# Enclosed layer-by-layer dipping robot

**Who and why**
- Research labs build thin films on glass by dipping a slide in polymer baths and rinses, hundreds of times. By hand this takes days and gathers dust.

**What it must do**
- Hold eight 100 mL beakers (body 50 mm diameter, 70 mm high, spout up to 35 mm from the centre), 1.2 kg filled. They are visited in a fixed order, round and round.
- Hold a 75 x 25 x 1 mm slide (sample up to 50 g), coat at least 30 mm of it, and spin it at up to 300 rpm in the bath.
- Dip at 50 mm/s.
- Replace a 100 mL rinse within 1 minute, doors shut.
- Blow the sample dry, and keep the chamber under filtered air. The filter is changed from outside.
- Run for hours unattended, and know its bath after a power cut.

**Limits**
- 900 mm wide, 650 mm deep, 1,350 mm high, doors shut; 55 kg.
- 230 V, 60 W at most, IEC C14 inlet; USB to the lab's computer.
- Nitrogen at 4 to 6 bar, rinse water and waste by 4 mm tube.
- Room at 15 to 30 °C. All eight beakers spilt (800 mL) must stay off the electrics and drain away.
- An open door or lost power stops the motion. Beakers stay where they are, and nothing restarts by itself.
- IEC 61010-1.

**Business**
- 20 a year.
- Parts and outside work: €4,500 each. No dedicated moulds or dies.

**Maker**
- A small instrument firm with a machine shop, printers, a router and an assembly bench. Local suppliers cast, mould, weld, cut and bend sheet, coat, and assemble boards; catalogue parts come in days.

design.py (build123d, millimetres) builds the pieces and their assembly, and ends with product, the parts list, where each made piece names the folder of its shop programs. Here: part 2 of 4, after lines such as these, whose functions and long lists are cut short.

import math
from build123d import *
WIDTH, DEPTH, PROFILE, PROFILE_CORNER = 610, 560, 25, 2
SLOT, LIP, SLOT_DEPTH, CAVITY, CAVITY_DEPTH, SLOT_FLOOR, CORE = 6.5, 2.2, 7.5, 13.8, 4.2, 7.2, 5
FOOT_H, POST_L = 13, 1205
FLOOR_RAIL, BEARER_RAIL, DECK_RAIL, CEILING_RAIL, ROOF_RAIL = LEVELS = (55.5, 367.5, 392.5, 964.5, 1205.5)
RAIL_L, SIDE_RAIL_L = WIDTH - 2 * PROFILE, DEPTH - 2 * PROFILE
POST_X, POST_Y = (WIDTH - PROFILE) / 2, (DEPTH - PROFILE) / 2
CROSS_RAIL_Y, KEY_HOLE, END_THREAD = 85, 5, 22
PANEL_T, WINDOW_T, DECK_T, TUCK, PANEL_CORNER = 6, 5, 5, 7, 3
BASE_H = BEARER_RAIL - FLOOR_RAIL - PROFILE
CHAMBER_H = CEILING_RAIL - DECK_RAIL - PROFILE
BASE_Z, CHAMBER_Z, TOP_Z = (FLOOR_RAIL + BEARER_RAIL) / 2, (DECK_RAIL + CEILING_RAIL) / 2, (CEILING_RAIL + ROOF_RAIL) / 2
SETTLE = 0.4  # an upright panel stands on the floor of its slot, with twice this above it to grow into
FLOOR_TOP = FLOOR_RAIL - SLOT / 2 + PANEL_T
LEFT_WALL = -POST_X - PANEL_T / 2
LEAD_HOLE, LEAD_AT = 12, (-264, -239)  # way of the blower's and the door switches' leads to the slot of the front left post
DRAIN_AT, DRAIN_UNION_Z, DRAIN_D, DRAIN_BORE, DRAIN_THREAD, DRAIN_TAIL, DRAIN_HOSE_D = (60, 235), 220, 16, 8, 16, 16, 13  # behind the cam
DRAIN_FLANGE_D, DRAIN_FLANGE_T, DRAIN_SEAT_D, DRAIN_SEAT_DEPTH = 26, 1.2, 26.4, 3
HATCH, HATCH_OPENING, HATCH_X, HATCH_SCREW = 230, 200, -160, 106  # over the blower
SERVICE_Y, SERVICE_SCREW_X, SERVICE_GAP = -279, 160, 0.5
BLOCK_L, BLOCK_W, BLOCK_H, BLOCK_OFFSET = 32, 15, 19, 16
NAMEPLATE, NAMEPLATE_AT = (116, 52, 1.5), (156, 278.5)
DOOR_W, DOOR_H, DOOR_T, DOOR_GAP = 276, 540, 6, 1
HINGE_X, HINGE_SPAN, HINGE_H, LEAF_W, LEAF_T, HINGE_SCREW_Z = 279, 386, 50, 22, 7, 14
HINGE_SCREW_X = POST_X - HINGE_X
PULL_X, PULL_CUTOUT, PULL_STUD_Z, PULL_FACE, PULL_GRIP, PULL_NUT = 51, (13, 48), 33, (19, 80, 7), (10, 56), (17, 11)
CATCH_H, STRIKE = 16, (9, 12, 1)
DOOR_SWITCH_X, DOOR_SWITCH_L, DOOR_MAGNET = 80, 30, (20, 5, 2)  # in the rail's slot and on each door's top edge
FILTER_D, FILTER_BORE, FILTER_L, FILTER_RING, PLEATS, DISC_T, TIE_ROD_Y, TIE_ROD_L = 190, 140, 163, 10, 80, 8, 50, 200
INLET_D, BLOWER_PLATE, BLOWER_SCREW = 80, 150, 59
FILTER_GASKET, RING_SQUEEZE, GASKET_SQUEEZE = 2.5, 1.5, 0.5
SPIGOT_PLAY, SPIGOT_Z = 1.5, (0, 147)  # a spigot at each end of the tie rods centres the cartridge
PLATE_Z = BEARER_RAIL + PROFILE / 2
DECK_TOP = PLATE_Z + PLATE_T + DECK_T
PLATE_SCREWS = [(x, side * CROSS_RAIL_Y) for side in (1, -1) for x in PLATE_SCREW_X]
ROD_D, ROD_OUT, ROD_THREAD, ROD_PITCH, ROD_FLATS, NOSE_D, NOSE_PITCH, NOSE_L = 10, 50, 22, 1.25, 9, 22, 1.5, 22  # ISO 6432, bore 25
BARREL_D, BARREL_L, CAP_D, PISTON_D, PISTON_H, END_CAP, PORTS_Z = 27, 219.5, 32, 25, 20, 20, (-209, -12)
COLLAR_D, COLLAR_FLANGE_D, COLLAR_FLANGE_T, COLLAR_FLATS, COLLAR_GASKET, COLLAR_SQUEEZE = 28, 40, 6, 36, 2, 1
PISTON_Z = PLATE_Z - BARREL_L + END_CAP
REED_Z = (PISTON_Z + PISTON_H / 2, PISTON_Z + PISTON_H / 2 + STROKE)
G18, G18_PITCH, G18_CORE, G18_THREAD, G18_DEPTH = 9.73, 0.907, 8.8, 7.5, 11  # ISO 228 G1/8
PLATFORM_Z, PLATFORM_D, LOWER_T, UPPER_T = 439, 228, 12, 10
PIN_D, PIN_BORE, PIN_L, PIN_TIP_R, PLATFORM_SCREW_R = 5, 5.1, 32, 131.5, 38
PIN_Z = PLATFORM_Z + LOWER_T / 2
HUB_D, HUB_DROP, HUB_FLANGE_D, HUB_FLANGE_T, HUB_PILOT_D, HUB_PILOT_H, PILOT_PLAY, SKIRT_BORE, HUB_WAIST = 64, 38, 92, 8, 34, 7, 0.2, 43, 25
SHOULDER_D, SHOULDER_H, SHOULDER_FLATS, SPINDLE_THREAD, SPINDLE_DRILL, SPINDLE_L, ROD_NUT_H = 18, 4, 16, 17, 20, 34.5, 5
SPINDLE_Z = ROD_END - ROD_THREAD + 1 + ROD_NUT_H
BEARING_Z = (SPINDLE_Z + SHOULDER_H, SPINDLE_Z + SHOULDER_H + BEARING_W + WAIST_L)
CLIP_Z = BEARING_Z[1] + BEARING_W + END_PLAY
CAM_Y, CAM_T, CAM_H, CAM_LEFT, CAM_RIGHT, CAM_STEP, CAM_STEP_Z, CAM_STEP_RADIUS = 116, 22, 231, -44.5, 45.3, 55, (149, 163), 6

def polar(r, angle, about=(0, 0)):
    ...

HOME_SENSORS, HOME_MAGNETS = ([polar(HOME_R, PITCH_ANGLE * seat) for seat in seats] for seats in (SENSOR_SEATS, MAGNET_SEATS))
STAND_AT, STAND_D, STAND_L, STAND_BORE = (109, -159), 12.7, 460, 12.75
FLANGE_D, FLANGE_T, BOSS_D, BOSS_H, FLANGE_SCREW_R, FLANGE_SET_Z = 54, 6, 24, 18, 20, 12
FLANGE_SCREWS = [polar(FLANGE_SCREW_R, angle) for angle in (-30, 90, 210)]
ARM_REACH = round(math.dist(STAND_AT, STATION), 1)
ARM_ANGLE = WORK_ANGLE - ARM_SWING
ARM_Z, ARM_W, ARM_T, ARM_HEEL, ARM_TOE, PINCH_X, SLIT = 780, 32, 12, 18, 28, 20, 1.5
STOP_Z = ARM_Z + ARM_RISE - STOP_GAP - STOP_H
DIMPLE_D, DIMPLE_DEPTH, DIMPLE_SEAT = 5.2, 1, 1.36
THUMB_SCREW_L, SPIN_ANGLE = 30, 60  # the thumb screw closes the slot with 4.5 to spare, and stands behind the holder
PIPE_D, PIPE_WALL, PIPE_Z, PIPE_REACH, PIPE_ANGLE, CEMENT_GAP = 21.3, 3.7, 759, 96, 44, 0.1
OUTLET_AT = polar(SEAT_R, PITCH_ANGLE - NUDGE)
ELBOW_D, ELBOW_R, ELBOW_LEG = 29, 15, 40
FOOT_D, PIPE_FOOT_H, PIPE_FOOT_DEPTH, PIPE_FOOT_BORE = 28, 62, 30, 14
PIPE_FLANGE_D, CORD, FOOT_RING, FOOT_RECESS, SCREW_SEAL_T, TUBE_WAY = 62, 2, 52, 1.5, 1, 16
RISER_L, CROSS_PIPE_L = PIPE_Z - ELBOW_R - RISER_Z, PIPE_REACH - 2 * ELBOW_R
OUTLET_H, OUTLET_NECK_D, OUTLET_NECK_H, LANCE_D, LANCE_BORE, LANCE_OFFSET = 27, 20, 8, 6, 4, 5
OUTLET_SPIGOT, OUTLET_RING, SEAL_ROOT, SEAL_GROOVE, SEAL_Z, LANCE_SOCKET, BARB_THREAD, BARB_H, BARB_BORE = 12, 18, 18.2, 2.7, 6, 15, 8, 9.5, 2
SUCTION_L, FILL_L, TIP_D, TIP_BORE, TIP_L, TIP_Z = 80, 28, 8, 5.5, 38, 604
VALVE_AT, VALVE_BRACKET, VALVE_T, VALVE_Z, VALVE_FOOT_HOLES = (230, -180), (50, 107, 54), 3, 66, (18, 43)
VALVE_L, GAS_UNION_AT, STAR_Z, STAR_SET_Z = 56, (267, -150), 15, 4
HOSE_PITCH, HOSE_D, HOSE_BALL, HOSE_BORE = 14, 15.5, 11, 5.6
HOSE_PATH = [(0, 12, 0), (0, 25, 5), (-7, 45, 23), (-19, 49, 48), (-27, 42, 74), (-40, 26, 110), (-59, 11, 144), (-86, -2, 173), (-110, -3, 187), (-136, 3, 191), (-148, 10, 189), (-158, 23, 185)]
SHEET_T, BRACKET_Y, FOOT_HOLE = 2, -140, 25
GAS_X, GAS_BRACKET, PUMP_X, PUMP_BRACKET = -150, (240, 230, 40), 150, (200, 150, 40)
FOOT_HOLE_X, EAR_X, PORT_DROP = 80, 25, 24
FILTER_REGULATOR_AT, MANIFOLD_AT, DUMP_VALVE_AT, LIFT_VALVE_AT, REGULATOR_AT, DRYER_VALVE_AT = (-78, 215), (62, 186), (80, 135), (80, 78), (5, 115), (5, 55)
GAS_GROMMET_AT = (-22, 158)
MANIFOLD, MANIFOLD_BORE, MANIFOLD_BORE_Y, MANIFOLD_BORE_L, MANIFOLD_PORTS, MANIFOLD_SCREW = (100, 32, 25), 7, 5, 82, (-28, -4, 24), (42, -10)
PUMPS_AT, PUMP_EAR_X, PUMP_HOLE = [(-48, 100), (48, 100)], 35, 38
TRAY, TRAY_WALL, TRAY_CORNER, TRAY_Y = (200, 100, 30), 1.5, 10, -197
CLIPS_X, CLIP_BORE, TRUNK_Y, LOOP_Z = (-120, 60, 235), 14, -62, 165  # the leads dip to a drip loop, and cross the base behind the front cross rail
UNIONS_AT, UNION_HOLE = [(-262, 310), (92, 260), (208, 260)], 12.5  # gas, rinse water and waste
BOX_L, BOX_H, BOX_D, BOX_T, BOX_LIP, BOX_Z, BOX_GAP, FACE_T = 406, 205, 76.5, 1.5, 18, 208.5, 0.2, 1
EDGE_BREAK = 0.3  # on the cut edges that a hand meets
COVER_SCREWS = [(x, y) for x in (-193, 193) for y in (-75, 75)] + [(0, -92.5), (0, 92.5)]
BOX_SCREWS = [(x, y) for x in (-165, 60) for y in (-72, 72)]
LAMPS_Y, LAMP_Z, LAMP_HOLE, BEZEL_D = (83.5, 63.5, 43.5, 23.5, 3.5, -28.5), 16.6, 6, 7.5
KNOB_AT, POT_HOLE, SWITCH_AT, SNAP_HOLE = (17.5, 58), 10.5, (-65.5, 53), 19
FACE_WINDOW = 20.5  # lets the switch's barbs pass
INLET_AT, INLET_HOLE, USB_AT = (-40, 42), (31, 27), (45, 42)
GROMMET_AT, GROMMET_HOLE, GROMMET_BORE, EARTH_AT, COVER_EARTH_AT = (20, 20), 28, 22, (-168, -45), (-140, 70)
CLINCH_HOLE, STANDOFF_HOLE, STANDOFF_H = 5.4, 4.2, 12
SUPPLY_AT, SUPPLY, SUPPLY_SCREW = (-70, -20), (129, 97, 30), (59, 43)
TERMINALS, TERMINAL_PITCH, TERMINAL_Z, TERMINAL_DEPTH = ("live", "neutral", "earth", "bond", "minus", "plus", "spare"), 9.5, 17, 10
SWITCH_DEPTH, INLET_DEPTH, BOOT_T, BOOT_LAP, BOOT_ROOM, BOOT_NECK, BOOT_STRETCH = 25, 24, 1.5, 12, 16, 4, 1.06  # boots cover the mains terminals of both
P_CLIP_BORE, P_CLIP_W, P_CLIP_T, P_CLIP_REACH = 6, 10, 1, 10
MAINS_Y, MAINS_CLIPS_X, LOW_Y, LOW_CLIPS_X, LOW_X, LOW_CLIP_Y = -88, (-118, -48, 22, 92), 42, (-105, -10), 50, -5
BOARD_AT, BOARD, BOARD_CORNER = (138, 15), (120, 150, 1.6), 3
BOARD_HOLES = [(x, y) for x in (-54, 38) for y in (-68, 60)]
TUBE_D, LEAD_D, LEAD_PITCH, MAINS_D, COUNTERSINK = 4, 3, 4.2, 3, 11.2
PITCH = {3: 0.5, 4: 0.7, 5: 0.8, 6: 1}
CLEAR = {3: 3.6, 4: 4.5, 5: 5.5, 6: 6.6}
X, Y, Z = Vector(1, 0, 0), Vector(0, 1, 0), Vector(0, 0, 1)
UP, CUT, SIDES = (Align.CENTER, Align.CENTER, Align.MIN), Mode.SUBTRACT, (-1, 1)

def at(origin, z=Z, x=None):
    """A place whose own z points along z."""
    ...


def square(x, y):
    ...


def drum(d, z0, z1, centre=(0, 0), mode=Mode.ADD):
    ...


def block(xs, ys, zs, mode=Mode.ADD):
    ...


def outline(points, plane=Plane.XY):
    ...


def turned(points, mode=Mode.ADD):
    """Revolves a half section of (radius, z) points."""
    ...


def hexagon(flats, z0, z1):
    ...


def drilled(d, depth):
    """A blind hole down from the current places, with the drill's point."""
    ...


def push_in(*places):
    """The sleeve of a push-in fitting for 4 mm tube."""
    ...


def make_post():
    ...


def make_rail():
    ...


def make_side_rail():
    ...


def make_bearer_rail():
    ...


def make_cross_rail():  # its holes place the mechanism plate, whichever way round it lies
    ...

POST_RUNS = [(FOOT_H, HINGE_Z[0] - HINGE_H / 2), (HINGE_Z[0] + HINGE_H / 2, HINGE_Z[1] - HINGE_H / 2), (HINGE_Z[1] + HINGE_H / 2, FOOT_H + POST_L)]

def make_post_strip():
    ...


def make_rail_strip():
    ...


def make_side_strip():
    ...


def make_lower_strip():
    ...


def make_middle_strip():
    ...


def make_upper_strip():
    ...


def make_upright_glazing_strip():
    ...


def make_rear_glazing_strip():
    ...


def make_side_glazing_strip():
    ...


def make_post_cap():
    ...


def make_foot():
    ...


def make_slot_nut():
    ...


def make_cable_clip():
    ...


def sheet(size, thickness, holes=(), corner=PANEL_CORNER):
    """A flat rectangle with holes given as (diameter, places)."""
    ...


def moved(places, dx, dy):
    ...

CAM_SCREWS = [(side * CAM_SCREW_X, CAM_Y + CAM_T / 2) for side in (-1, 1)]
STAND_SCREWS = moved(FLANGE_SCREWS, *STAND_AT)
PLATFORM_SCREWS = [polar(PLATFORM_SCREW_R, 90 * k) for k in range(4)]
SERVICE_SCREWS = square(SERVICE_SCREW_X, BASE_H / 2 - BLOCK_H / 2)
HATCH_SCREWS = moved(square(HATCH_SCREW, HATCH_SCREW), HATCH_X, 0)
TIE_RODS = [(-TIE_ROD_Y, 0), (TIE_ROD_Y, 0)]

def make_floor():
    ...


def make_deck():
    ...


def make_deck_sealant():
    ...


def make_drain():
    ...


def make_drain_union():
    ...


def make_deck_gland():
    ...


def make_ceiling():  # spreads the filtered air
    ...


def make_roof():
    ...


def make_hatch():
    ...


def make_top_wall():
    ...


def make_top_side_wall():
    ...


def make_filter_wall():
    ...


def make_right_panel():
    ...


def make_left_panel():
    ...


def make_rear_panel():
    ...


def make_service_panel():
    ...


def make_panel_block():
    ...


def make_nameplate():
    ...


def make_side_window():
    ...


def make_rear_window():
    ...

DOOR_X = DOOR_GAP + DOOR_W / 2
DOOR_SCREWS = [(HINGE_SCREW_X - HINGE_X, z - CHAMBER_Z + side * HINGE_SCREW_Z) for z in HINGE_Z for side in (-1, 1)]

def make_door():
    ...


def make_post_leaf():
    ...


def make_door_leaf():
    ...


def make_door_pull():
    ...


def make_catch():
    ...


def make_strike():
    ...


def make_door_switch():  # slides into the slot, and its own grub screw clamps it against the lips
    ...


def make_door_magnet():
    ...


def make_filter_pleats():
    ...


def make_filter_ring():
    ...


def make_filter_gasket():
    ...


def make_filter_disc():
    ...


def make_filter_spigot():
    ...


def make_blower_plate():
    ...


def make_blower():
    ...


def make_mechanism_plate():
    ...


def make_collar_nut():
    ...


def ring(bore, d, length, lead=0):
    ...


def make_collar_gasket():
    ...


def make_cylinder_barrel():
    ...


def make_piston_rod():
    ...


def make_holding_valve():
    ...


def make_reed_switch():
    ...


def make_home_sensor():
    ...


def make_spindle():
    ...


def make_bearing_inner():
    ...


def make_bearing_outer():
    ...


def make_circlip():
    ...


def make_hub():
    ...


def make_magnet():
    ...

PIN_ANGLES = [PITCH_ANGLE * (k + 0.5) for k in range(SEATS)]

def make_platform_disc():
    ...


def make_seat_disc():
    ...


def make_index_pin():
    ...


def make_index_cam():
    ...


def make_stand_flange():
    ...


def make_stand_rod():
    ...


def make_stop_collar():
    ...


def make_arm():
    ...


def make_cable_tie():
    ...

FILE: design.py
# Standpipe

def make_pipe_foot():
    with BuildPart() as foot:
        turned([(0, 0), (PIPE_FLANGE_D / 2, 0), (PIPE_FLANGE_D / 2, FLANGE_T), (FOOT_D / 2 + 1, FLANGE_T), (FOOT_D / 2, FLANGE_T + 1),
                (FOOT_D / 2, PIPE_FOOT_H - 1), (FOOT_D / 2 - 1, PIPE_FOOT_H), (0, PIPE_FOOT_H)])
        Hole(PIPE_FOOT_BORE / 2)
        add(ring(FOOT_RING, FOOT_RING + 2 * SEAL_GROOVE, FOOT_RECESS), mode=CUT)
        socket = (PIPE_D + CEMENT_GAP) / 2
        turned([(0, PIPE_FOOT_H - PIPE_FOOT_DEPTH), (socket, PIPE_FOOT_H - PIPE_FOOT_DEPTH), (socket, PIPE_FOOT_H - 0.5), (socket + 0.5, PIPE_FOOT_H), (0, PIPE_FOOT_H)], CUT)
        with Locations(*FLANGE_SCREWS):
            Hole(CLEAR[4] / 2)
    return foot.part


def make_riser():
    return ring(PIPE_D - 2 * PIPE_WALL, PIPE_D, RISER_L)


def make_cross_pipe():
    return ring(PIPE_D - 2 * PIPE_WALL, PIPE_D, CROSS_PIPE_L)


def make_elbow():
    with BuildPart() as elbow:
        with BuildSketch(Plane.XY.offset(-ELBOW_R)):
            Circle(ELBOW_D / 2)
            Circle(PIPE_D / 2 - PIPE_WALL, mode=CUT)
        revolve(axis=Axis((ELBOW_R, 0, -ELBOW_R), Y), revolution_arc=90)
        with Locations(at((0, 0, 0), -Z), at((0, 0, 0), X)):
            drum(ELBOW_D, ELBOW_R, ELBOW_LEG)
            drum(PIPE_D + CEMENT_GAP, ELBOW_R, ELBOW_LEG, mode=CUT)
            with Locations((0, 0, ELBOW_LEG - 2)):
                Cone((PIPE_D + CEMENT_GAP) / 2, PIPE_D / 2 + 0.75, 2, align=UP, mode=CUT)
    return elbow.part


LANCES = [(0, side * LANCE_OFFSET) for side in SIDES]


def make_outlet_plug():
    body, neck, spigot, low = ELBOW_D / 2, OUTLET_NECK_D / 2, PIPE_D / 2, -OUTLET_H - OUTLET_NECK_H
    with BuildPart() as plug:
        turned([(0, low), (neck - 0.5, low), (neck, low + 0.5), (neck, -OUTLET_H), (body - 3, -OUTLET_H), (body, 3 - OUTLET_H), (body, -1), (body - 1, 0), (spigot, 0),
                (spigot, OUTLET_SPIGOT - 0.5), (spigot - 0.5, OUTLET_SPIGOT), (0, OUTLET_SPIGOT)])
        turned([(SEAL_ROOT / 2, SEAL_Z - SEAL_GROOVE / 2), (body, SEAL_Z - SEAL_GROOVE / 2), (body, SEAL_Z + SEAL_GROOVE / 2), (SEAL_ROOT / 2, SEAL_Z + SEAL_GROOVE / 2)], CUT)
        with Locations(*LANCES):
            Hole((5 - PITCH[5]) / 2)
            drum(5, OUTLET_SPIGOT - BARB_THREAD, OUTLET_SPIGOT, mode=CUT)
            with Locations(at((0, 0, low), -Z)):
                drilled(LANCE_D + CEMENT_GAP, LANCE_SOCKET)
    return plug.part


def make_barb():
    with BuildPart() as barb:
        hexagon(7, 0, 2.5)
        turned([(0, -5), (2.5, -5), (2.5, 0), (1.35, 0), (1.35, BARB_H - 3), (1.7, BARB_H - 3), (1.25, BARB_H), (0, BARB_H)])
        Hole(BARB_BORE / 2)
    return barb.part


def make_suction_lance():
    return ring(LANCE_BORE, LANCE_D, SUCTION_L)


def make_fill_lance():
    return ring(LANCE_BORE, LANCE_D, FILL_L)


def make_suction_tip():  # soft, so that it may touch the beaker's floor
    return ring(TIP_BORE, TIP_D, TIP_L)


# Dryer

def angle_bracket(size, thickness, upright_holes, foot_holes):
    """The upright faces +z and stands on y = 0; the foot runs back."""
    width, height, foot = size
    with BuildPart() as bracket:
        block((-width / 2, width / 2), (0, height), (-foot, 0))
        fillet(bracket.edges().filter_by(Axis.X).group_by(Axis.Y)[0].sort_by(Axis.Z)[-1], 2 * thickness)
        with BuildSketch(Plane.YZ):
            with Locations((thickness, -thickness)):
                RectangleRounded(2 * height, 2 * height, thickness, align=(Align.MIN, Align.MAX))
        extrude(amount=width, both=True, mode=CUT)
        fillet(bracket.edges().filter_by(Axis.Z).group_by(Axis.Y)[-1], PANEL_CORNER)
        for d, places in upright_holes:
            with Locations(*places):
                Hole(d / 2)
        for d, places in foot_holes:
            with Locations(*[at((x, 0, -back), Y) for x, back in places]):
                Hole(d / 2)
    return bracket.part


def ears(centre, x=EAR_X, y=0):
    return moved([(-x, y), (x, y)], *centre)


GAS_UNIT_SCREWS = [place for centre in (FILTER_REGULATOR_AT, DUMP_VALVE_AT, LIFT_VALVE_AT, REGULATOR_AT, DRYER_VALVE_AT) for place in ears(centre)]
MANIFOLD_SCREWS = ears(MANIFOLD_AT, *MANIFOLD_SCREW)
PUMP_SCREWS = [place for centre in PUMPS_AT for place in ears(centre, PUMP_EAR_X)]
BRACKET_FOOT = [(CLINCH_HOLE, ears((0, FOOT_HOLE), FOOT_HOLE_X))]
BRACKETS = {"valve": (VALVE_BRACKET, VALVE_T, [(UNION_HOLE, [(0, VALVE_Z)])], [(CLEAR[4], [(0, back) for back in VALVE_FOOT_HOLES])]),
            "gas": (GAS_BRACKET, SHEET_T, [(CLINCH_HOLE, GAS_UNIT_SCREWS + MANIFOLD_SCREWS), (GROMMET_HOLE, [GAS_GROMMET_AT])], BRACKET_FOOT),
            "pump": (PUMP_BRACKET, SHEET_T, [(CLINCH_HOLE, PUMP_SCREWS), (PUMP_HOLE, PUMPS_AT)], BRACKET_FOOT)}


def make_valve_bracket():
    return angle_bracket(*BRACKETS["valve"])


def make_needle_valve():
    reach = GAS_UNION_AT[0] - VALVE_AT[0]
    back = VALVE_AT[1] - GAS_UNION_AT[1]
    with BuildPart() as valve:
        hexagon(19, -VALVE_L, -VALVE_T)
        drum(12, -VALVE_T, 10)
        with Locations(at((0, 0, back), X)):
            drum(11, 0, reach + 5)
        push_in(at((reach, -5, back), -Y))
        with Locations(at((0, 0, back), X)):
            drum(3, 0, reach + 1.5, mode=CUT)
        with Locations(at((reach, 0, back), -Y)):
            drum(3, 0, 8, mode=CUT)
        drum(6, -36, 10, mode=CUT)
        drum(9, -22, -16, mode=CUT)
        drum(3, -VALVE_L, -36, mode=CUT)
        drum(13.7, -VALVE_L, 11 - VALVE_L, mode=CUT)  # 1/4 NPT
    return valve.part


def make_valve_stem():
    with BuildPart() as stem:
        turned([(0, -38), (1, -38), (2, -33), (2, -21), (4.4, -21), (4.4, -18), (3, -18), (3, 26), (0, 26)])
    return stem.part


def make_star_knob():
    with BuildPart() as knob:
        with BuildSketch(Plane.XY.offset(8)) as star:
            Circle(23)
            with PolarLocations(24, 6):
                Circle(8.5, mode=CUT)
            fillet(star.vertices(), 2)
        extrude(amount=8)
        drum(16, 0, 8)
        drum(6.04, 0, 11, mode=CUT)
        with Locations(at((0, 0, STAR_SET_Z), X)):
            drum(3, 0, 8, mode=CUT)
    return knob.part


def hose_joints():
    """The centres of the hose's balls, one pitch apart along its path."""
    path = Edge.make_spline([Vector(p) for p in HOSE_PATH])
    joints = [Vector(HOSE_PATH[0])]
    for k in range(501):
        step = path @ (k / 500) - joints[-1]
        if step.length >= HOSE_PITCH:
            joints.append(joints[-1] + step.normalized() * HOSE_PITCH)
    return [at(here, there - here, (there - here).cross(Vector(1, 2, 3))) for here, there in zip(joints, joints[1:])]


def hose_socket(tip_r, length):
    Sphere(HOSE_D / 2)
    Cone(HOSE_D / 2 - 0.1, tip_r, length, align=UP)
    Sphere(HOSE_BALL / 2 + 0.05, mode=CUT)
    drum(HOSE_D, -HOSE_D, -2, mode=CUT)


def make_hose_segment():
    with BuildPart() as segment:
        hose_socket(3.8, HOSE_PITCH - 3.5)
        with Locations((0, 0, HOSE_PITCH)):
            Sphere(HOSE_BALL / 2)
        Hole(HOSE_BORE / 2)
    return segment.part


def make_hose_nozzle():
    with BuildPart() as nozzle:
        hose_socket(2.5, 22)
        Hole(1.6)
    return nozzle.part


def make_hose_connector():
    with BuildPart() as connector:
        drum(13.7, -10, 0)  # 1/4 NPT
        hexagon(16, 0, 5)
        drum(7.6, 5, HOSE_PATH[0][1])
        with Locations((0, 0, HOSE_PATH[0][1])):
            Sphere(HOSE_BALL / 2)
        Hole(HOSE_BORE / 2)
    return connector.part


def make_union():
    with BuildPart() as union:
        hexagon(15, 0, 4)
        drum(12, -15, 0)
        drum(10, -19, 10)
        Hole(TUBE_D / 2)
    return union.part


# Pumps and gas parts

def make_gas_bracket():
    return angle_bracket(*BRACKETS["gas"])


def make_pump_bracket():
    return angle_bracket(*BRACKETS["pump"])


def ear_plate(x=EAR_X, height=16):
    return sheet((2 * x + 12, height), 3, [(CLEAR[4], ears((0, 0), x))])


def make_filter_regulator():
    with BuildPart() as unit:
        add(ear_plate())
        block((-20, 20), (-42, -6), (0, 40))
        with Locations(at((0, -PORT_DROP, 20), Y)):
            for d, z0, z1 in ((28, 18, 52), (36, -82, -18), (10, -96, -82)):  # knob, bowl and drain
                drum(d, z0, z1)
        drum(36, 40, 56, (0, -PORT_DROP - 1))
        push_in(at((-20, -PORT_DROP, 12.5), -X), at((20, -PORT_DROP, 12.5), X))
    return unit.part


def make_regulator():
    with BuildPart() as unit:
        add(ear_plate())
        block((-20, 20), (-36, -6), (0, 26))
        with Locations(at((0, -6, 14), Y)):
            drum(20, 0, 28)
        push_in(*[(x, -PORT_DROP, 26) for x in (-13, 13)])
    return unit.part


def make_dryer_valve():
    with BuildPart() as unit:
        add(ear_plate())
        block((-20, 20), (-35, -13), (0, 26))
        block((-11, 11), (-13, 17), (0, 30))
        push_in(*[(x, -PORT_DROP, 26) for x in (-13, 13)])
    return unit.part


def make_dump_valve():
    with BuildPart() as unit:
        add(make_dryer_valve())
        with Locations(at((20, -PORT_DROP, 14), X)):
            drum(11, 0, 16)  # silencer
    return unit.part


LOWER_PORT, FEED_PORT, RAISE_PORT, BRANCH_X, COIL_X = -PORT_DROP, -PORT_DROP - 16, -PORT_DROP - 32, 5.5, 8


def make_lift_valve():
    with BuildPart() as unit:
        add(ear_plate())
        block((-9, 9), (-70, -13), (0, 26))
        for side in SIDES:
            block((side * COIL_X - 7.5, side * COIL_X + 7.5), (-13, 17), (0, 30))
        for y in (LOWER_PORT, RAISE_PORT):  # each outlet has a branch for the other side's pilot
            block((-11, 11), (y - 5.5, y + 5.5), (22, 28))
        push_in((0, FEED_PORT, 26), *[(side * BRANCH_X, y, 26) for y in (LOWER_PORT, RAISE_PORT) for side in SIDES])
        with Locations(at((9, -30, 14), X), at((9, -54, 14), X)):
            drum(11, 0, 16)  # silencers
    return unit.part


def make_manifold():
    length, height, depth = MANIFOLD
    with BuildPart() as manifold:
        Box(length, height, depth, align=UP)
        with Locations(at((-length / 2, MANIFOLD_BORE_Y, depth / 2), -X)):
            drilled(MANIFOLD_BORE, MANIFOLD_BORE_L)
        with Locations(at((-length / 2, MANIFOLD_BORE_Y, depth / 2), -X), *[Pos(x, MANIFOLD_BORE_Y, depth) for x in MANIFOLD_PORTS]):
            drilled(G18_CORE, G18_DEPTH)
            drum(G18, -G18_THREAD, 0, mode=CUT)
        with Locations(*ears((0, 0), *MANIFOLD_SCREW)):
            Hole(CLEAR[4] / 2)
    return manifold.part


def make_fitting():
    with BuildPart() as fitting:
        drum(G18, -6, 0)
        hexagon(13, 0, 4)
        drum(10, 4, 12)
        Hole(TUBE_D / 2)
    return fitting.part


def make_pressure_switch():
    with BuildPart() as switch:
        drum(G18, -6, 0)
        hexagon(19, 0, 8)
        drum(22, 8, 36)
        drum(3, -6, 6, mode=CUT)
    return switch.part


def make_pump():
    with BuildPart() as pump:
        add(ear_plate(PUMP_EAR_X, 50))
        drum(56, 3, 27)
        fillet(pump.edges().sort_by(Axis.Z)[-1], 3)
        drum(PUMP_HOLE - 2, -57, 0)
        push_in(*[at((x, 27, 15), Y) for x in (-10, 10)])
    return pump.part


def make_drip_tray():  # stands loose under the pump heads
    with BuildPart() as tray:
        with BuildSketch():
            RectangleRounded(*TRAY[:2], TRAY_CORNER)
        extrude(amount=TRAY[2])
        offset(amount=-TRAY_WALL, openings=tray.faces().sort_by(Axis.Z)[-1])
    return tray.part


# Control box

BOX_BEND = 2 * BOX_T
BOX_END_ROOT = BOX_H / 2 - BOX_LIP - 2  # the punch for the end walls passes between the long lips
SUPPLY_SCREWS = moved(square(*SUPPLY_SCREW), *SUPPLY_AT)
BOARD_SCREWS = moved(BOARD_HOLES, *BOARD_AT)
P_CLIPS = [((x, MAINS_Y + P_CLIP_REACH), 180) for x in MAINS_CLIPS_X] + [((x, LOW_Y + P_CLIP_REACH), 180) for x in LOW_CLIPS_X] + [((LOW_X + P_CLIP_REACH, LOW_CLIP_Y), 90)]
P_CLIP_SCREWS = [place for place, _ in P_CLIPS]
STANDOFFS = BOARD_SCREWS + SUPPLY_SCREWS + P_CLIP_SCREWS
BOX_BASE_HOLES = [(CLINCH_HOLE, BOX_SCREWS), (STANDOFF_HOLE, STANDOFFS), (4, [EARTH_AT]), (GROMMET_HOLE, [GROMMET_AT])]
BOX_FRONT_HOLES = [(LAMP_HOLE, [(y, LAMP_Z) for y in LAMPS_Y]), (POT_HOLE, [KNOB_AT])]
BOX_WINDOWS = [(1, SWITCH_AT, (SNAP_HOLE, SNAP_HOLE)), (-1, USB_AT, (SNAP_HOLE, SNAP_HOLE)), (-1, INLET_AT, INLET_HOLE)]


def box_wall(reach, root, bend, width):
    """The wall at x = reach: bent up from the base along root, and bent in again along bend to a mitred lip."""
    with BuildPart() as part:
        with BuildSketch(Plane.XZ):
            with Locations((0, BOX_D / 2)):
                RectangleRounded(2 * reach, BOX_D, BOX_BEND)
                RectangleRounded(2 * (reach - BOX_T), BOX_D - 2 * BOX_T, BOX_T, mode=CUT)
            with Locations((reach - BOX_BEND, 0)):
                Rectangle(BOX_BEND, BOX_D, align=Align.MIN, mode=Mode.INTERSECT)
        extrude(amount=bend, both=True)
        for side in SIDES:
            block((0, reach), sorted((side * root, side * width)), (0, BOX_BEND + 1), CUT)
        block((reach - BOX_T, reach), (-width, width), (BOX_BEND + 1, BOX_D - BOX_BEND - 1))
        heel, edge = bend - BOX_GAP, bend - BOX_GAP - BOX_LIP + BOX_BEND
        extrude(outline([(reach - BOX_BEND, -heel), (reach - BOX_BEND, heel), (reach - BOX_LIP, edge), (reach - BOX_LIP, -edge)], Plane.XY.offset(BOX_D - BOX_T)), BOX_T, dir=Z)
    return part.part


def make_control_box():
    x, y = BOX_L / 2, BOX_H / 2
    end = box_wall(x, BOX_END_ROOT, y - BOX_BEND - BOX_GAP, y)
    side = box_wall(y, x - BOX_BEND - BOX_GAP, x - BOX_BEND - BOX_GAP, x - BOX_T - BOX_GAP)
    with BuildPart() as box:
        Box(BOX_L - 2 * BOX_BEND, BOX_H - 2 * BOX_BEND, BOX_T, align=UP)
        with PolarLocations(0, 2):
            add(end)
        with PolarLocations(0, 2, 90):
            add(side)
        for d, places in BOX_BASE_HOLES:
            with Locations(*places):
                drum(d, 0, BOX_T, mode=CUT)
        with Locations(*COVER_SCREWS):
            drum(CLINCH_HOLE, BOX_D - BOX_T, BOX_D, mode=CUT)
        for d, places in BOX_FRONT_HOLES:
            with Locations(*[at((x, *place), X) for place in places]):
                drum(d, -BOX_T, 0, mode=CUT)
        for way, place, size in BOX_WINDOWS:
            with Locations(at((way * x, *place), X)):
                Box(*size, 2 * BOX_T, mode=CUT)
        seams = [e for e in box.edges().filter_by(Axis.Z) if abs(e.center().Y) > y - EDGE_BREAK and e.length > BOX_D / 2]
        reliefs = [e for e in box.edges().group_by(Axis.X)[0].filter_by(Axis.Y) if abs(e.center().Y) > BOX_END_ROOT]
        lips = [min(lip.outer_wire().edges(), key=lambda e: e.center().length) for lip in box.faces().group_by(Axis.Z)[-1]]
        chamfer(seams + reliefs + lips, EDGE_BREAK)
    return box.part


def rims(plate):
    """The outline of a flat piece, on both its faces."""
    return [edge for face in plate.faces().filter_by(Axis.Z) for edge in face.outer_wire().edges()]


def make_face_plate():
    with BuildPart() as plate:
        with BuildSketch():
            RectangleRounded(BOX_H, BOX_D + BOX_T, 1, align=(Align.CENTER, Align.MIN))
            for d, places in BOX_FRONT_HOLES:
                with Locations(*places):
                    Circle(d / 2, mode=CUT)
            with Locations(SWITCH_AT):
                Rectangle(FACE_WINDOW, FACE_WINDOW, mode=CUT)
        extrude(amount=FACE_T)
        chamfer(rims(plate), EDGE_BREAK)
    return plate.part


def make_box_cover():
    with BuildPart() as cover:
        add(sheet((BOX_L, BOX_H), BOX_T, [(CLEAR[4], COVER_SCREWS), (4, [COVER_EARTH_AT])], 1.5))
        chamfer(rims(cover), EDGE_BREAK)
    return cover.part


def make_controller():
    return sheet(BOARD[:2], BOARD[2], [(3.2, BOARD_HOLES)], BOARD_CORNER)


def make_lamp():
    with BuildPart() as lamp:
        block((-3, 3), (-3, 3), (0, 6))
        with Locations(at((3, 0, 3), X)):
            drum(5, 0, 6)
            with Locations((0, 0, 6)):
                Sphere(2.5)
    return lamp.part


def make_lamp_bezel():
    hole, wall = LAMP_HOLE / 2, BOX_T + FACE_T
    with BuildPart() as bezel:
        turned([(0, 0.8), (BEZEL_D / 2 - 0.4, 0.8), (BEZEL_D / 2, 0), (hole, 0), (hole, -wall), (hole + 0.35, -wall), (hole - 0.1, -wall - 1.5), (0, -wall - 1.5)])
        Hole(2.55)
    return bezel.part


def snap_in(size, depth, panel=BOX_T):
    """The body behind a panel, with a barb on two sides."""
    w, h = (s / 2 - 0.1 for s in size)
    block((-w, w), (-h, h), (-depth, 0))
    for side in (-1, 1):
        extrude(outline([(side * w, -panel), (side * (w + 0.6), -panel), (side * w, -panel - 5)], Plane.XZ), 4, both=True)


def make_power_switch():
    with BuildPart() as switch:
        add(sheet((23, 23), 3))
        snap_in((SNAP_HOLE, SNAP_HOLE), SWITCH_DEPTH, BOX_T + FACE_T)
        drum(15.2, -8, 3, mode=CUT)
    return switch.part


def make_power_button():
    with BuildPart() as button:
        drum(15, -5.5, 6.5)
        fillet(button.edges().sort_by(Axis.Z)[-1], 2)
    return button.part


def make_mains_inlet():  # IEC 60320 C14
    with BuildPart() as inlet:
        add(sheet((34, 30), 2.5))
        snap_in(INLET_HOLE, INLET_DEPTH)
        extrude(outline([(-12, -4), (12, -4), (12, 7), (7, 12), (-7, 12), (-12, 7)], Plane.XY.offset(2.5)), 17, dir=-Z, mode=CUT)
        with Locations((-7, 2, -15), (7, 2, -15), (0, 6, -15)):
            Box(2, 4, 14, align=UP)
        block((-12, 12), (-12, -7), (1.5, 2.5), CUT)  # fuse drawer
    return inlet.part


def boot(size, depth, bore):
    """An insulating boot, stretched over the rear of a snap-in body; the wires leave through its neck."""
    w, h = (round((s / 2 - 0.1) / BOOT_STRETCH, 1) for s in size)
    floor = -depth - BOOT_ROOM
    with BuildPart() as part:
        block((-w - BOOT_T, w + BOOT_T), (-h - BOOT_T, h + BOOT_T), (floor - BOOT_T, BOOT_LAP - depth))
        fillet(part.edges().filter_by(Axis.Z), BOOT_T)
        drum(bore + 2 * BOOT_T, floor - BOOT_T - BOOT_NECK, floor)
        block((-w, w), (-h, h), (floor, 0), CUT)
        with Locations((0, 0, floor)):
            Hole(bore / 2)
    return part.part


def make_switch_boot():
    return boot((SNAP_HOLE, SNAP_HOLE), SWITCH_DEPTH, 2 * MAINS_D)


def make_inlet_boot():
    return boot(INLET_HOLE, INLET_DEPTH, 3 * MAINS_D)


def make_p_clip():
    r = P_CLIP_BORE / 2 + P_CLIP_T
    with BuildPart() as clip:
        block((-P_CLIP_W / 2, P_CLIP_W / 2), (-4.5, P_CLIP_REACH), (0, 2 * P_CLIP_T))
        with Locations(at((0, P_CLIP_REACH, r), X)):
            drum(2 * r, -P_CLIP_W / 2, P_CLIP_W / 2)
            Hole(P_CLIP_BORE / 2)
        Hole(3.2 / 2)
    return clip.part


def make_usb_socket():  # USB B
    with BuildPart() as socket:
        add(sheet((23, 23), 2.5))
        snap_in((SNAP_HOLE, SNAP_HOLE), 24)
        block((-4.25, 4.25), (-3.9, 3.9), (-7, 2.5), CUT)
    return socket.part


def make_potentiometer():
    with BuildPart() as pot:
        drum(24, -BOX_T - FACE_T - 12, -BOX_T - FACE_T)
        drum(10, -BOX_T - FACE_T, 6)
        drum(6.06, -10, 6, mode=CUT)
        block((-19, -11), (-7, 7), (-7, -5.5))
    return pot.part


def make_pot_shaft():
    with BuildPart() as shaft:
        drum(6, -10, 15)
        block((1.5, 3), (-3, 3), (8, 15), CUT)
    return shaft.part


def make_speed_knob():
    with BuildPart() as knob:
        turned([(0, 15), (3, 15), (3, 7), (10, 7), (10, 1), (14, 1), (14, 4), (11, 7), (10, 18), (7.5, 18), (7.5, 17.5), (0, 17.5)])
        block((1.5, 3.2), (-3, 3), (8, 15.2))
        with PolarLocations(12.4, 8, 22.5):
            drum(5, 7.5, 18, mode=CUT)
        block((11.5, 14), (-0.4, 0.4), (3.5, 7), CUT)
    return knob.part


def make_knob_cap():
    with BuildPart() as cap:
        drum(15, 17.5, 18.2)
    return cap.part


def make_power_supply():
    with BuildPart() as supply:
        Box(*SUPPLY, align=UP)
        with Locations(*square(*SUPPLY_SCREW)):
            block((-6, 6), (-6, 6), (1.5, SUPPLY[2]), CUT)
            Hole(CLEAR[3] / 2)
        block((-SUPPLY[0] / 2, 14 - SUPPLY[0] / 2), (-34, 34), (TERMINAL_Z + 5, SUPPLY[2]), CUT)
        with Locations((TERMINAL_DEPTH / 2 - SUPPLY[0] / 2, 0, TERMINAL_Z)), GridLocations(1, TERMINAL_PITCH, 1, len(TERMINALS)):  # terminals between barriers, under their cover
            Box(TERMINAL_DEPTH, TERMINAL_PITCH - 1.5, 6, mode=CUT)
        with Locations((8, 0, SUPPLY[2])), GridLocations(9, 1, 10, 1):
            Box(3, 64, 2, mode=CUT)
    return supply.part

def grommet(hole, bore, thickness):
    r = hole / 2
    with BuildPart() as part:
        turned([(bore / 2, 2), (r + 2, 2), (r + 2, 0), (r, 0), (r, -thickness), (r + 0.7, -thickness), (r - 1, -thickness - 3), (bore / 2, -thickness - 3)])
    return part.part


def make_earth_lug():
    with BuildPart() as lug:
        drum(8, 0, 0.8)
        block((0, 8), (-2, 2), (0, 0.8))
        block((8, 16), (-2, 2), (0, 4))
        Hole(2.15)
    return lug.part


# Fasteners

def shank(m, length):
    return [(0, -length), (m / 2 - 0.1 * m, -length), (m / 2, 0.1 * m - length)]


def socket(flats, top, depth):
    extrude(outline([polar(flats / math.sqrt(3), 60 * k) for k in range(6)], Plane.XY.offset(top)), depth, dir=-Z, mode=CUT)


def button_screw(m, length):
    d, h, key = {3: (5.7, 1.65, 2), 4: (7.6, 2.2, 2.5), 5: (9.5, 2.75, 3), 6: (10.5, 3.3, 4)}[m]
    with BuildPart() as screw:
        with BuildSketch(Plane.XZ):
            with BuildLine():
                Polyline((0.65 * key, h), (0, h), *shank(m, length), (m / 2, 0), (d / 2, 0), (d / 2, 0.15 * h))
                RadiusArc((d / 2, 0.15 * h), (0.65 * key, h), -0.6 * d)
            make_face()
        revolve(axis=Axis.Z)
        socket(key, h, 0.6 * h)
    return screw.part


def cap_screw(m, length):
    d, key = {4: (7, 3), 5: (8.5, 4)}[m]
    with BuildPart() as screw:
        turned([*shank(m, length), (m / 2, 0), (d / 2, 0), (d / 2, 0.9 * m), (d / 2 - 0.1 * m, m), (0, m)])
        socket(key, m, 0.55 * m)
    return screw.part


def make_cover_screw():
    with BuildPart() as screw:
        with BuildSketch(Plane.XZ):
            with BuildLine():
                Polyline((0, 3.1), *shank(4, 8), (2, 0), (4, 0), (4, 1.7))
                RadiusArc((4, 1.7), (0, 3.1), -6.5)
            make_face()
        revolve(axis=Axis.Z)
        with Locations((0, 0, 1.2)), PolarLocations(0, 2, 0, 180):
            Box(4.4, 1, 2, align=UP, mode=CUT)
    return screw.part


def countersunk_screw(length):
    with BuildPart() as screw:
        turned([*shank(5, length), (2.5, -3.1), (5.6, 0), (0, 0)])
        socket(3, 0, 2.2)
    return screw.part


def set_screw(m, length):
    with BuildPart() as screw:
        turned([*shank(m, length), (m / 2, 0), (0, 0)])
        socket(m / 2, 0, m / 2)
    return screw.part


def nut(m, flats, height, crown=0):
    with BuildPart() as part:
        hexagon(flats, 0, height)
        edge = 0.08 * flats
        turned([(0, 0), (flats / 2, 0), (0.6 * flats, edge), (0.6 * flats, height - edge), (flats / 2, height), (0, height)], Mode.INTERSECT)
        if crown:
            turned([(0, height), (0.47 * flats, height), (0.4 * flats, height + crown), (0, height + crown)])
        Hole(m / 2)
    return part.part


def make_pull_nut():
    with BuildPart() as part:
        drum(PULL_NUT[0], 0, PULL_NUT[1])
        fillet(part.edges().sort_by(Axis.Z)[-1], 2.5)
        drum(4, 0, PULL_NUT[1] - 2, mode=CUT)
    return part.part


def make_slide_screw():
    with BuildPart() as screw:
        turned([*shank(4, THUMB_SCREW_L), (2, 0), (5, 0), (5, 5), (0, 5)])
        with PolarLocations(5.2, 12):
            drum(1.4, 0, 5, mode=CUT)
    return screw.part


def make_clinch_nut():
    with BuildPart() as part:
        drum(7.9, 0, 2)
        drum(CLINCH_HOLE, -0.9, 0)
        Hole(2)
    return part.part


def make_standoff():
    return ring(3, STANDOFF_HOLE, STANDOFF_H)


def threaded_rod(m, z0, z1):
    with BuildPart() as part:
        drum(m, z0, z1)
        chamfer(part.edges().filter_by(GeomType.CIRCLE), 0.1 * m)
    return part.part


# Where the groups stand

CORNERS = square(POST_X, POST_Y)
LEFT = at((LEFT_WALL, 0, 0), -X, -Y)
BOX = LEFT * Pos(0, BOX_Z)
BOX_FRONT, BOX_REAR = (lambda place: BOX * at((BOX_L / 2 + FACE_T, *place), X)), (lambda place: BOX * at((-BOX_L / 2, *place), -X))
BOARD_PLACE = BOX * Pos(*BOARD_AT, STANDOFF_H)
# The mains earth lies under a nut of its own; the leads to supply and cover, and the bond of the 0 V rail, lie over it
LUGS = [*[BOX * Pos(*EARTH_AT, BOX_T + z) * Rot(0, 0, angle) for z, angle in ((0, 90), (4, 150), (4.8, 75))], BOX * at((*COVER_EARTH_AT, BOX_D), -Z, -X)]
FILTER = LEFT * Pos(0, TOP_Z)
BLOWER_SIDE = FILTER * at((0, 0, -PANEL_T), -Z)
GAS, PUMPS = at((GAS_X, BRACKET_Y, FLOOR_TOP), -Y), at((PUMP_X, BRACKET_Y, FLOOR_TOP), -Y)
MANIFOLD_PLACE = GAS * Pos(*MANIFOLD_AT)
MANIFOLD_MOUTHS = [MANIFOLD_PLACE * at((-MANIFOLD[0] / 2, MANIFOLD_BORE_Y, MANIFOLD[2] / 2), -X), *[MANIFOLD_PLACE * Pos(x, MANIFOLD_BORE_Y, MANIFOLD[2]) for x in MANIFOLD_PORTS]]
DRYER = at((*VALVE_AT, DECK_TOP), -Y)
NEEDLE = DRYER * Pos(0, VALVE_Z)
ARM = Pos(*STAND_AT, ARM_Z) * Rot(0, 0, ARM_ANGLE)
SPINNER_AT = polar(ARM_REACH, ARM_ANGLE, STAND_AT)
SPINNER = Pos(*SPINNER_AT) * Rot(0, 0, SPIN_ANGLE)
CYLINDER_PLACE = Pos(0, 0, PLATE_Z) * Rot(0, 0, 90)  # its ports face the service panel
OUTLET = Pos(*OUTLET_AT) * Rot(0, 0, PIPE_ANGLE)
DOORS = [Pos(0, -DEPTH / 2, CHAMBER_Z) * Rot(0, turn, 0) for turn in (0, 180)]
HINGES = [door * Pos(-HINGE_X, -LEAF_T, side * HINGE_SPAN / 2) for door in DOORS for side in SIDES]
CATCH = Pos(0, -POST_Y, CEILING_RAIL - PROFILE / 2)
BLOCKS = [Pos(0, -POST_Y, BASE_Z) * Rot(0, turn, 0) * Pos(side * SERVICE_SCREW_X - BLOCK_OFFSET, 0, -BASE_H / 2) for turn in (0, 180) for side in SIDES]
UNIONS = [at((x, POST_Y + PANEL_T / 2, z), Y) for x, z in UNIONS_AT] + [Pos(*GAS_UNION_AT, DECK_TOP)]
DRAIN, DRAIN_UNION = Pos(*DRAIN_AT, DECK_TOP - DRAIN_SEAT_DEPTH), at((DRAIN_AT[0], POST_Y - PANEL_T / 2, DRAIN_UNION_Z), -Y)
HOLDING_VALVES = [CYLINDER_PLACE * at((1.5 - d / 2, 0, z), -X) for z, d in zip(PORTS_Z, (BARREL_D, CAP_D))]
DOOR_SWITCHES = [CATCH * at((side * DOOR_SWITCH_X, 0, 0), -Z, Y) for side in SIDES]
RAILS = [at((0, side * POST_Y, z), X) for z in LEVELS for side in SIDES]
CROSS_RAILS = [at((0, side * CROSS_RAIL_Y, BEARER_RAIL), X) for side in SIDES]
SIDE_RAILS = [at((side * POST_X, 0, z), Y) for z in LEVELS if z != BEARER_RAIL for side in SIDES]
BEARER_RAILS = [at((side * POST_X, 0, BEARER_RAIL), Y) for side in SIDES]
RAIL_ENDS = [place * at((0, 0, end * (length / 2 + LIP)), end * Z) for places, length in ((RAILS + CROSS_RAILS, RAIL_L), (SIDE_RAILS + BEARER_RAILS, SIDE_RAIL_L)) for place in places for end in SIDES]
SLOT_NUTS = ([place * Rot(0, 0, 90) for place in BLOCKS] + [CATCH * at((0, 0, 0), -Z, Y)]
             + [hinge * at((-HINGE_SCREW_X, LEAF_T, side * HINGE_SCREW_Z), -Y) for hinge in HINGES for side in SIDES])
CLINCH_NUTS = ([BOX * Pos(*place, BOX_T) for place in BOX_SCREWS] + [BOX * at((*place, BOX_D - BOX_T), -Z) for place in COVER_SCREWS]
               + [bracket * place for bracket, screws in ((GAS, GAS_UNIT_SCREWS + MANIFOLD_SCREWS), (PUMPS, PUMP_SCREWS))
                  for place in [at((*p, -SHEET_T), -Z) for p in screws] + [at((side * FOOT_HOLE_X, SHEET_T, -FOOT_HOLE), Y) for side in SIDES]])
# Each window's plane has z toward the chamber, and lies on the pane's inner face
WINDOWS = [at((-POST_X, 0, CHAMBER_Z), X, Y), at((POST_X, 0, CHAMBER_Z), -X, -Y), at((0, POST_Y, CHAMBER_Z), -Y, X)]
WINDOWS = [place * Pos(0, 0, WINDOW_T - SLOT / 2) for place in WINDOWS]
WINDOW_W = (SIDE_RAIL_L, SIDE_RAIL_L, RAIL_L)


def in_slot(point, out, along):
    """A slot strip on the face that looks out, of the profile whose axis runs through point."""
    return at(Vector(point) + out * PROFILE / 2, along, out.cross(along))


def glazing(window, out, reach):
    """A glazing strip on the edge of a window that lies reach away toward out."""
    return window * at(out * reach, out.cross(Z), Z)


def spot(place, *point):
    return tuple((place * Pos(*point)).position)


if __name__ == "__main__":
    post, cap, foot, long_rail, side_rail, bearer_rail = make_post(), make_post_cap(), make_foot(), make_rail(), make_side_rail(), make_bearer_rail()
    frame_screw, slot_nut, clinch_nut, standoff, union, fitting = button_screw(6, 20), make_slot_nut(), make_clinch_nut(), make_standoff(), make_union(), make_fitting()
    post_strip, rail_strip, side_strip = make_post_strip(), make_rail_strip(), make_side_strip()
    lower_strip, middle_strip, upper_strip = make_lower_strip(), make_middle_strip(), make_upper_strip()
    upright_glazing, side_glazing, rear_glazing = make_upright_glazing_strip(), make_side_glazing_strip(), make_rear_glazing_strip()
    top_wall, side_window, panel_block, door, pull, pull_nut, strike = make_top_wall(), make_side_window(), make_panel_block(), make_door(), make_door_pull(), make_pull_nut(), make_strike()
    post_leaf, door_leaf, inner_ring, outer_ring, index_pin = make_post_leaf(), make_door_leaf(), make_bearing_inner(), make_bearing_outer(), make_index_pin()
    holding_valve, reed, tie, elbow, pump, lamp = make_holding_valve(), make_reed_switch(), make_cable_tie(), make_elbow(), make_pump(), make_lamp()
    m3x8, m3x12, m3x16, m4x8, m4x12, m4x16, m4x20, m4x30 = (button_screw(*size) for size in ((3, 8), (3, 12), (3, 16), (4, 8), (4, 12), (4, 16), (4, 20), (4, 30)))
    m5x12, m5x16, m5x25, m5x30, m5x35 = (button_screw(5, length) for length in (12, 16, 25, 30, 35))
    cross_rail, cable_clip, door_switch, door_magnet, spigot, barb = make_cross_rail(), make_cable_clip(), make_door_switch(), make_door_magnet(), make_filter_spigot(), make_barb()
    hinge_screw, drain_nut = countersunk_screw(12), nut(DRAIN_D, 24, 8)
    m3_lock_nut, m4_lock_nut, m6_lock_nut, m6_nut, union_nut = nut(3, 5.5, 2.4, 1.6), nut(4, 7, 3.2, 1.8), nut(6, 10, 5.2, 1.8), nut(6, 10, 5.2), nut(12, 18, 6)
    m4x10, tie_rod, washer, wave_washer = button_screw(4, 10), threaded_rod(6, -TIE_ROD_L, 0), ring(6.4, 12, 1.6), ring(4.3, 9, 0.5)
    cam_washer, m5_washer, earth_lug = ring(5.3, 10, 0.5), ring(5.3, 10, 1), make_earth_lug()
    home_sensor, magnet, p_clip, bezel, cover_screw, screw_seal = make_home_sensor(), make_magnet(), make_p_clip(), make_lamp_bezel(), make_cover_screw(), ring(4, 9, SCREW_SEAL_T)
    hose, hose_root, segment = hose_joints(), Pos(*spot(NEEDLE, 0, 0, -VALVE_L)), make_hose_segment()
    mid_post, deck_under, roof_top = FOOT_H + POST_L / 2, DECK_TOP - DECK_T, ROOF_RAIL - SLOT / 2 + PANEL_T

    assembly = Compound(children=[
        *[Pos(x, y, FOOT_H) * post for x, y in CORNERS],  # Post
        *[Pos(x, y) * foot for x, y in CORNERS],  # Foot
        *[Pos(x, y, FOOT_H + POST_L) * cap for x, y in CORNERS],  # Post cap
        *[place * long_rail for place in RAILS],  # Rail
        *[place * cross_rail for place in CROSS_RAILS],  # Cross rail
        *[place * side_rail for place in SIDE_RAILS],  # Side rail
        *[place * bearer_rail for place in BEARER_RAILS],  # Bearer rail
        *[place * frame_screw for place in RAIL_ENDS],  # Frame screw
        *[place * slot_nut for place in SLOT_NUTS],  # Slot nut
        *[in_slot((x, y, mid_post), out, Z) * post_strip for x, y in CORNERS for out in ([X * (x / POST_X)] + [Y] * (y > 0))],  # Post strip
        *[in_slot((side * POST_X, -POST_Y, sum(POST_RUNS[0]) / 2), -Y, Z) * lower_strip for side in SIDES],  # Lower strip
        *[in_slot((side * POST_X, -POST_Y, sum(POST_RUNS[1]) / 2), out, Z) * middle_strip for side, out in ((-1, -Y), (1, -Y), (-1, X))],  # Middle strip
        *[in_slot((side * POST_X, -POST_Y, sum(POST_RUNS[2]) / 2), -Y, Z) * upper_strip for side in SIDES],  # Upper strip
        *[in_slot((0, side * POST_Y, z), side * Y, X) * rail_strip for z in LEVELS for side in SIDES],  # Rail strip
        *[in_slot((side * POST_X, 0, z), side * X, Y) * side_strip for z in LEVELS for side in SIDES],  # Side strip
        Pos(0, 0, FLOOR_TOP - PANEL_T) * make_floor(),  # Floor-1
        Pos(0, 0, deck_under) * make_deck(),  # Deck-1
        Pos(0, 0, CEILING_RAIL - SLOT / 2) * make_ceiling(),  # Ceiling-1
        Pos(0, 0, roof_top - PANEL_T) * make_roof(),  # Roof-1
        Pos(HATCH_X, 0, roof_top) * make_hatch(),  # Hatch-1
        *[Pos(x, y, roof_top + PANEL_T) * m3x12 for x, y in HATCH_SCREWS],  # Hatch screw
        Pos(0, 0, DECK_TOP) * make_deck_sealant(),  # Deck sealant-1
        DRAIN * make_drain(),  # Drain-1
        DRAIN_UNION * make_drain_union(),  # Drain union-1
        *[place * at((0, 0, -t), -Z) * drain_nut for place, t in ((DRAIN, DECK_T - DRAIN_SEAT_DEPTH), (DRAIN_UNION, PANEL_T))],  # Drain nut
        Pos(*LEAD_AT, DECK_TOP) * make_deck_gland(),  # Deck gland-1
        at((*LEAD_AT, deck_under), -Z) * union_nut,  # Gland nut-1
        *[in_slot((x, -CROSS_RAIL_Y, BEARER_RAIL), Y, X) * cable_clip for x in CLIPS_X],  # Cable clip
        Pos(*LEAD_AT, CEILING_RAIL - SLOT / 2 + PANEL_T) * grommet(LEAD_HOLE, 7, PANEL_T),  # Ceiling grommet-1
        LEFT * Pos(0, BASE_Z - SETTLE, -PANEL_T) * make_left_panel(),  # Left panel-1
        at((POST_X - PANEL_T / 2, 0, BASE_Z - SETTLE), X) * make_right_panel(),  # Right panel-1
        at((0, POST_Y + PANEL_T / 2, BASE_Z - SETTLE), -Y) * make_rear_panel(),  # Rear panel-1
        at((0, SERVICE_Y + PANEL_T, BASE_Z), -Y) * make_service_panel(),  # Service panel-1
        at((NAMEPLATE_AT[0], SERVICE_Y, NAMEPLATE_AT[1]), -Y) * make_nameplate(),  # Nameplate-1
        *[place * panel_block for place in BLOCKS],  # Panel block
        *[place * Pos(0, 0, BLOCK_H) * m5x25 for place in BLOCKS],  # Block screw
        *[at((x, SERVICE_Y, BASE_Z + z), -Y) * m5x16 for x, z in SERVICE_SCREWS],  # Panel screw
        *[at((0, side * POST_Y + PANEL_T / 2, TOP_Z - SETTLE), -Y) * top_wall for side in SIDES],  # Top wall
        at((POST_X - PANEL_T / 2, 0, TOP_Z - SETTLE), X) * make_top_side_wall(),  # Top side wall-1
        FILTER * Pos(0, -SETTLE, -PANEL_T) * make_filter_wall(),  # Filter wall-1
        *[place * Pos(0, -SETTLE, -WINDOW_T) * side_window for place in WINDOWS[:2]],  # Side window
        WINDOWS[2] * Pos(0, -SETTLE, -WINDOW_T) * make_rear_window(),  # Rear window-1
        *[glazing(place, side * X, width / 2) * upright_glazing for place, width in zip(WINDOWS, WINDOW_W) for side in SIDES],  # Upright glazing strip
        *[glazing(place, side * Y, CHAMBER_H / 2) * side_glazing for place in WINDOWS[:2] for side in SIDES],  # Side glazing strip
        *[glazing(WINDOWS[2], side * Y, CHAMBER_H / 2) * rear_glazing for side in SIDES],  # Rear glazing strip
        *[place * at((-DOOR_X, DOOR_T, 0), -Y) * door for place in DOORS],  # Door
        *[place * post_leaf for place in HINGES],  # Post leaf
        *[place * door_leaf for place in HINGES],  # Door leaf
        *[place * at((-HINGE_SCREW_X, 0.5, side * HINGE_SCREW_Z), -Y) * hinge_screw for place in HINGES for side in SIDES],  # Hinge screw
        *[place * at((x, DOOR_T, z), Y) * m5_washer for place in DOORS for x, z in DOOR_SCREWS],  # Door washer
        *[place * at((x, DOOR_T + 1, z), Y) * m5x12 for place in DOORS for x, z in DOOR_SCREWS],  # Door screw
        *[place * at((-PULL_X, 0, 0), -Y) * pull for place in DOORS],  # Door pull
        *[place * at((-PULL_X, DOOR_T, side * PULL_STUD_Z), Y) * pull_nut for place in DOORS for side in SIDES],  # Pull nut
        *[at((side * (DOOR_GAP + STRIKE[0] / 2), DOOR_T - DEPTH / 2, CHAMBER_Z + DOOR_H / 2 - STRIKE[1] / 2), Y) * strike for side in SIDES],  # Strike
        *[Pos(side * DOOR_SWITCH_X, (DOOR_T - DEPTH) / 2, CHAMBER_Z + DOOR_H / 2) * door_magnet for side in SIDES],  # Door magnet
        *[place * door_switch for place in DOOR_SWITCHES],  # Door switch
        CATCH * make_catch(),  # Magnetic catch-1
        CATCH * at((0, 0, -10), -Z) * cap_screw(5, 16),  # Catch screw-1
        FILTER * make_filter_ring(),  # Filter ring-1
        FILTER * make_filter_pleats(),  # Filter pleats-1
        FILTER * Pos(0, 0, FILTER_L - FILTER_GASKET) * make_filter_gasket(),  # Filter gasket-1
        FILTER * Pos(0, 0, FILTER_L) * make_filter_disc(),  # Filter disc-1
        *[FILTER * Pos(*place, TIE_ROD_L - PANEL_T - DISC_T + 0.5) * tie_rod for place in TIE_RODS],  # Tie rod
        *[FILTER * Pos(0, 0, z) * spigot for z in SPIGOT_Z],  # Filter spigot
        *[FILTER * Pos(*place, PANEL_T) * washer for place in TIE_RODS],  # Washer
        *[FILTER * Pos(*place, FILTER_L + DISC_T) * washer for place in TIE_RODS],  # Sealing washer
        *[FILTER * Pos(*place, z) * m6_nut for z in (PANEL_T + 1.6, SPIGOT_Z[1] - 5.2, SPIGOT_Z[1] + PANEL_T) for place in TIE_RODS],  # Tie rod nut
        *[FILTER * Pos(*place, FILTER_L + DISC_T + 1.6) * m6_lock_nut for place in TIE_RODS],  # Filter nut
        BLOWER_SIDE * make_blower_plate(),  # Blower plate-1
        BLOWER_SIDE * Pos(0, 0, DISC_T) * make_blower(),  # Blower-1
        *[BLOWER_SIDE * Pos(*place, DISC_T + 4) * m4x10 for place in square(BLOWER_SCREW, BLOWER_SCREW)],  # Blower screw
        Pos(0, 0, PLATE_Z) * make_mechanism_plate(),  # Mechanism plate-1
        *[at((x, y, PLATE_Z - PROFILE), -Z) * m5_washer for x, y in PLATE_SCREWS],  # Plate washer
        *[at((x, y, PLATE_Z - PROFILE - 1), -Z) * m5x35 for x, y in PLATE_SCREWS],  # Plate screw
        Pos(0, 0, deck_under) * make_collar_nut(),  # Collar nut-1
        Pos(0, 0, DECK_TOP - COLLAR_SQUEEZE / 2) * make_collar_gasket(),  # Collar gasket-1
        CYLINDER_PLACE * make_cylinder_barrel(),  # Cylinder barrel-1
        Pos(0, 0, PISTON_Z) * make_piston_rod(),  # Piston rod-1
        *[place * holding_valve for place in HOLDING_VALVES],  # Holding valve
        *[Pos(0, 0, z) * Rot(0, 0, 180) * reed for z in REED_Z],  # Reed switch
        *[Pos(x, y, deck_under - 0.5) * home_sensor for x, y in HOME_SENSORS],  # Home sensor
        *[at((x, y, PLATE_Z), -Z, (-y, x, 0)) * m6_nut for x, y in HOME_SENSORS],  # Sensor nut
        Pos(0, 0, SPINDLE_Z - ROD_NUT_H) * nut(ROD_D, 16, ROD_NUT_H),  # Rod nut-1
        Pos(0, 0, SPINDLE_Z) * make_spindle(),  # Spindle-1
        *[Pos(0, 0, z) * inner_ring for z in BEARING_Z],  # Bearing inner ring
        *[Pos(0, 0, z) * outer_ring for z in BEARING_Z],  # Bearing outer ring
        Pos(0, 0, CLIP_Z) * make_circlip(),  # Circlip-1
        Pos(0, 0, PLATFORM_Z) * make_hub(),  # Hub-1
        *[Pos(x, y, PLATFORM_Z - HUB_DROP) * magnet for x, y in HOME_MAGNETS],  # Home magnet
        Pos(0, 0, PLATFORM_Z) * make_platform_disc(),  # Platform disc-1
        Pos(0, 0, PLATFORM_Z + LOWER_T) * make_seat_disc(),  # Seat disc-1
        *[Pos(x, y, PLATFORM_Z + LOWER_T + UPPER_T) * m4x30 for x, y in PLATFORM_SCREWS],  # Platform screw
        *[Rot(0, 0, angle) * at((PIN_TIP_R - PIN_L, 0, PIN_Z), X) * index_pin for angle in PIN_ANGLES],  # Index pin
        at((0, CAM_Y, DECK_TOP), -Y) * make_index_cam(),  # Index cam-1
        *[at((x, y, PLATE_Z), -Z) * cam_washer for x, y in CAM_SCREWS],  # Cam washer
        *[at((x, y, PLATE_Z - 0.5), -Z) * m5x30 for x, y in CAM_SCREWS],  # Cam screw
        Pos(*STAND_AT, DECK_TOP) * make_stand_flange(),  # Stand flange-1
        *[Pos(x, y, DECK_TOP + FLANGE_T) * m4x20 for x, y in STAND_SCREWS],  # Flange screw
        Pos(*STAND_AT, DECK_TOP) * make_stand_rod(),  # Stand rod-1
        Pos(*STAND_AT, STOP_Z) * Rot(0, 0, -90) * make_stop_collar(),  # Stop collar-1
        Pos(*STAND_AT, DECK_TOP) * at((0, DIMPLE_SEAT - STAND_D / 2 - 6, FLANGE_SET_Z), -Y) * set_screw(5, 6),  # Flange set screw-1
        ARM * make_arm(),  # Arm-1
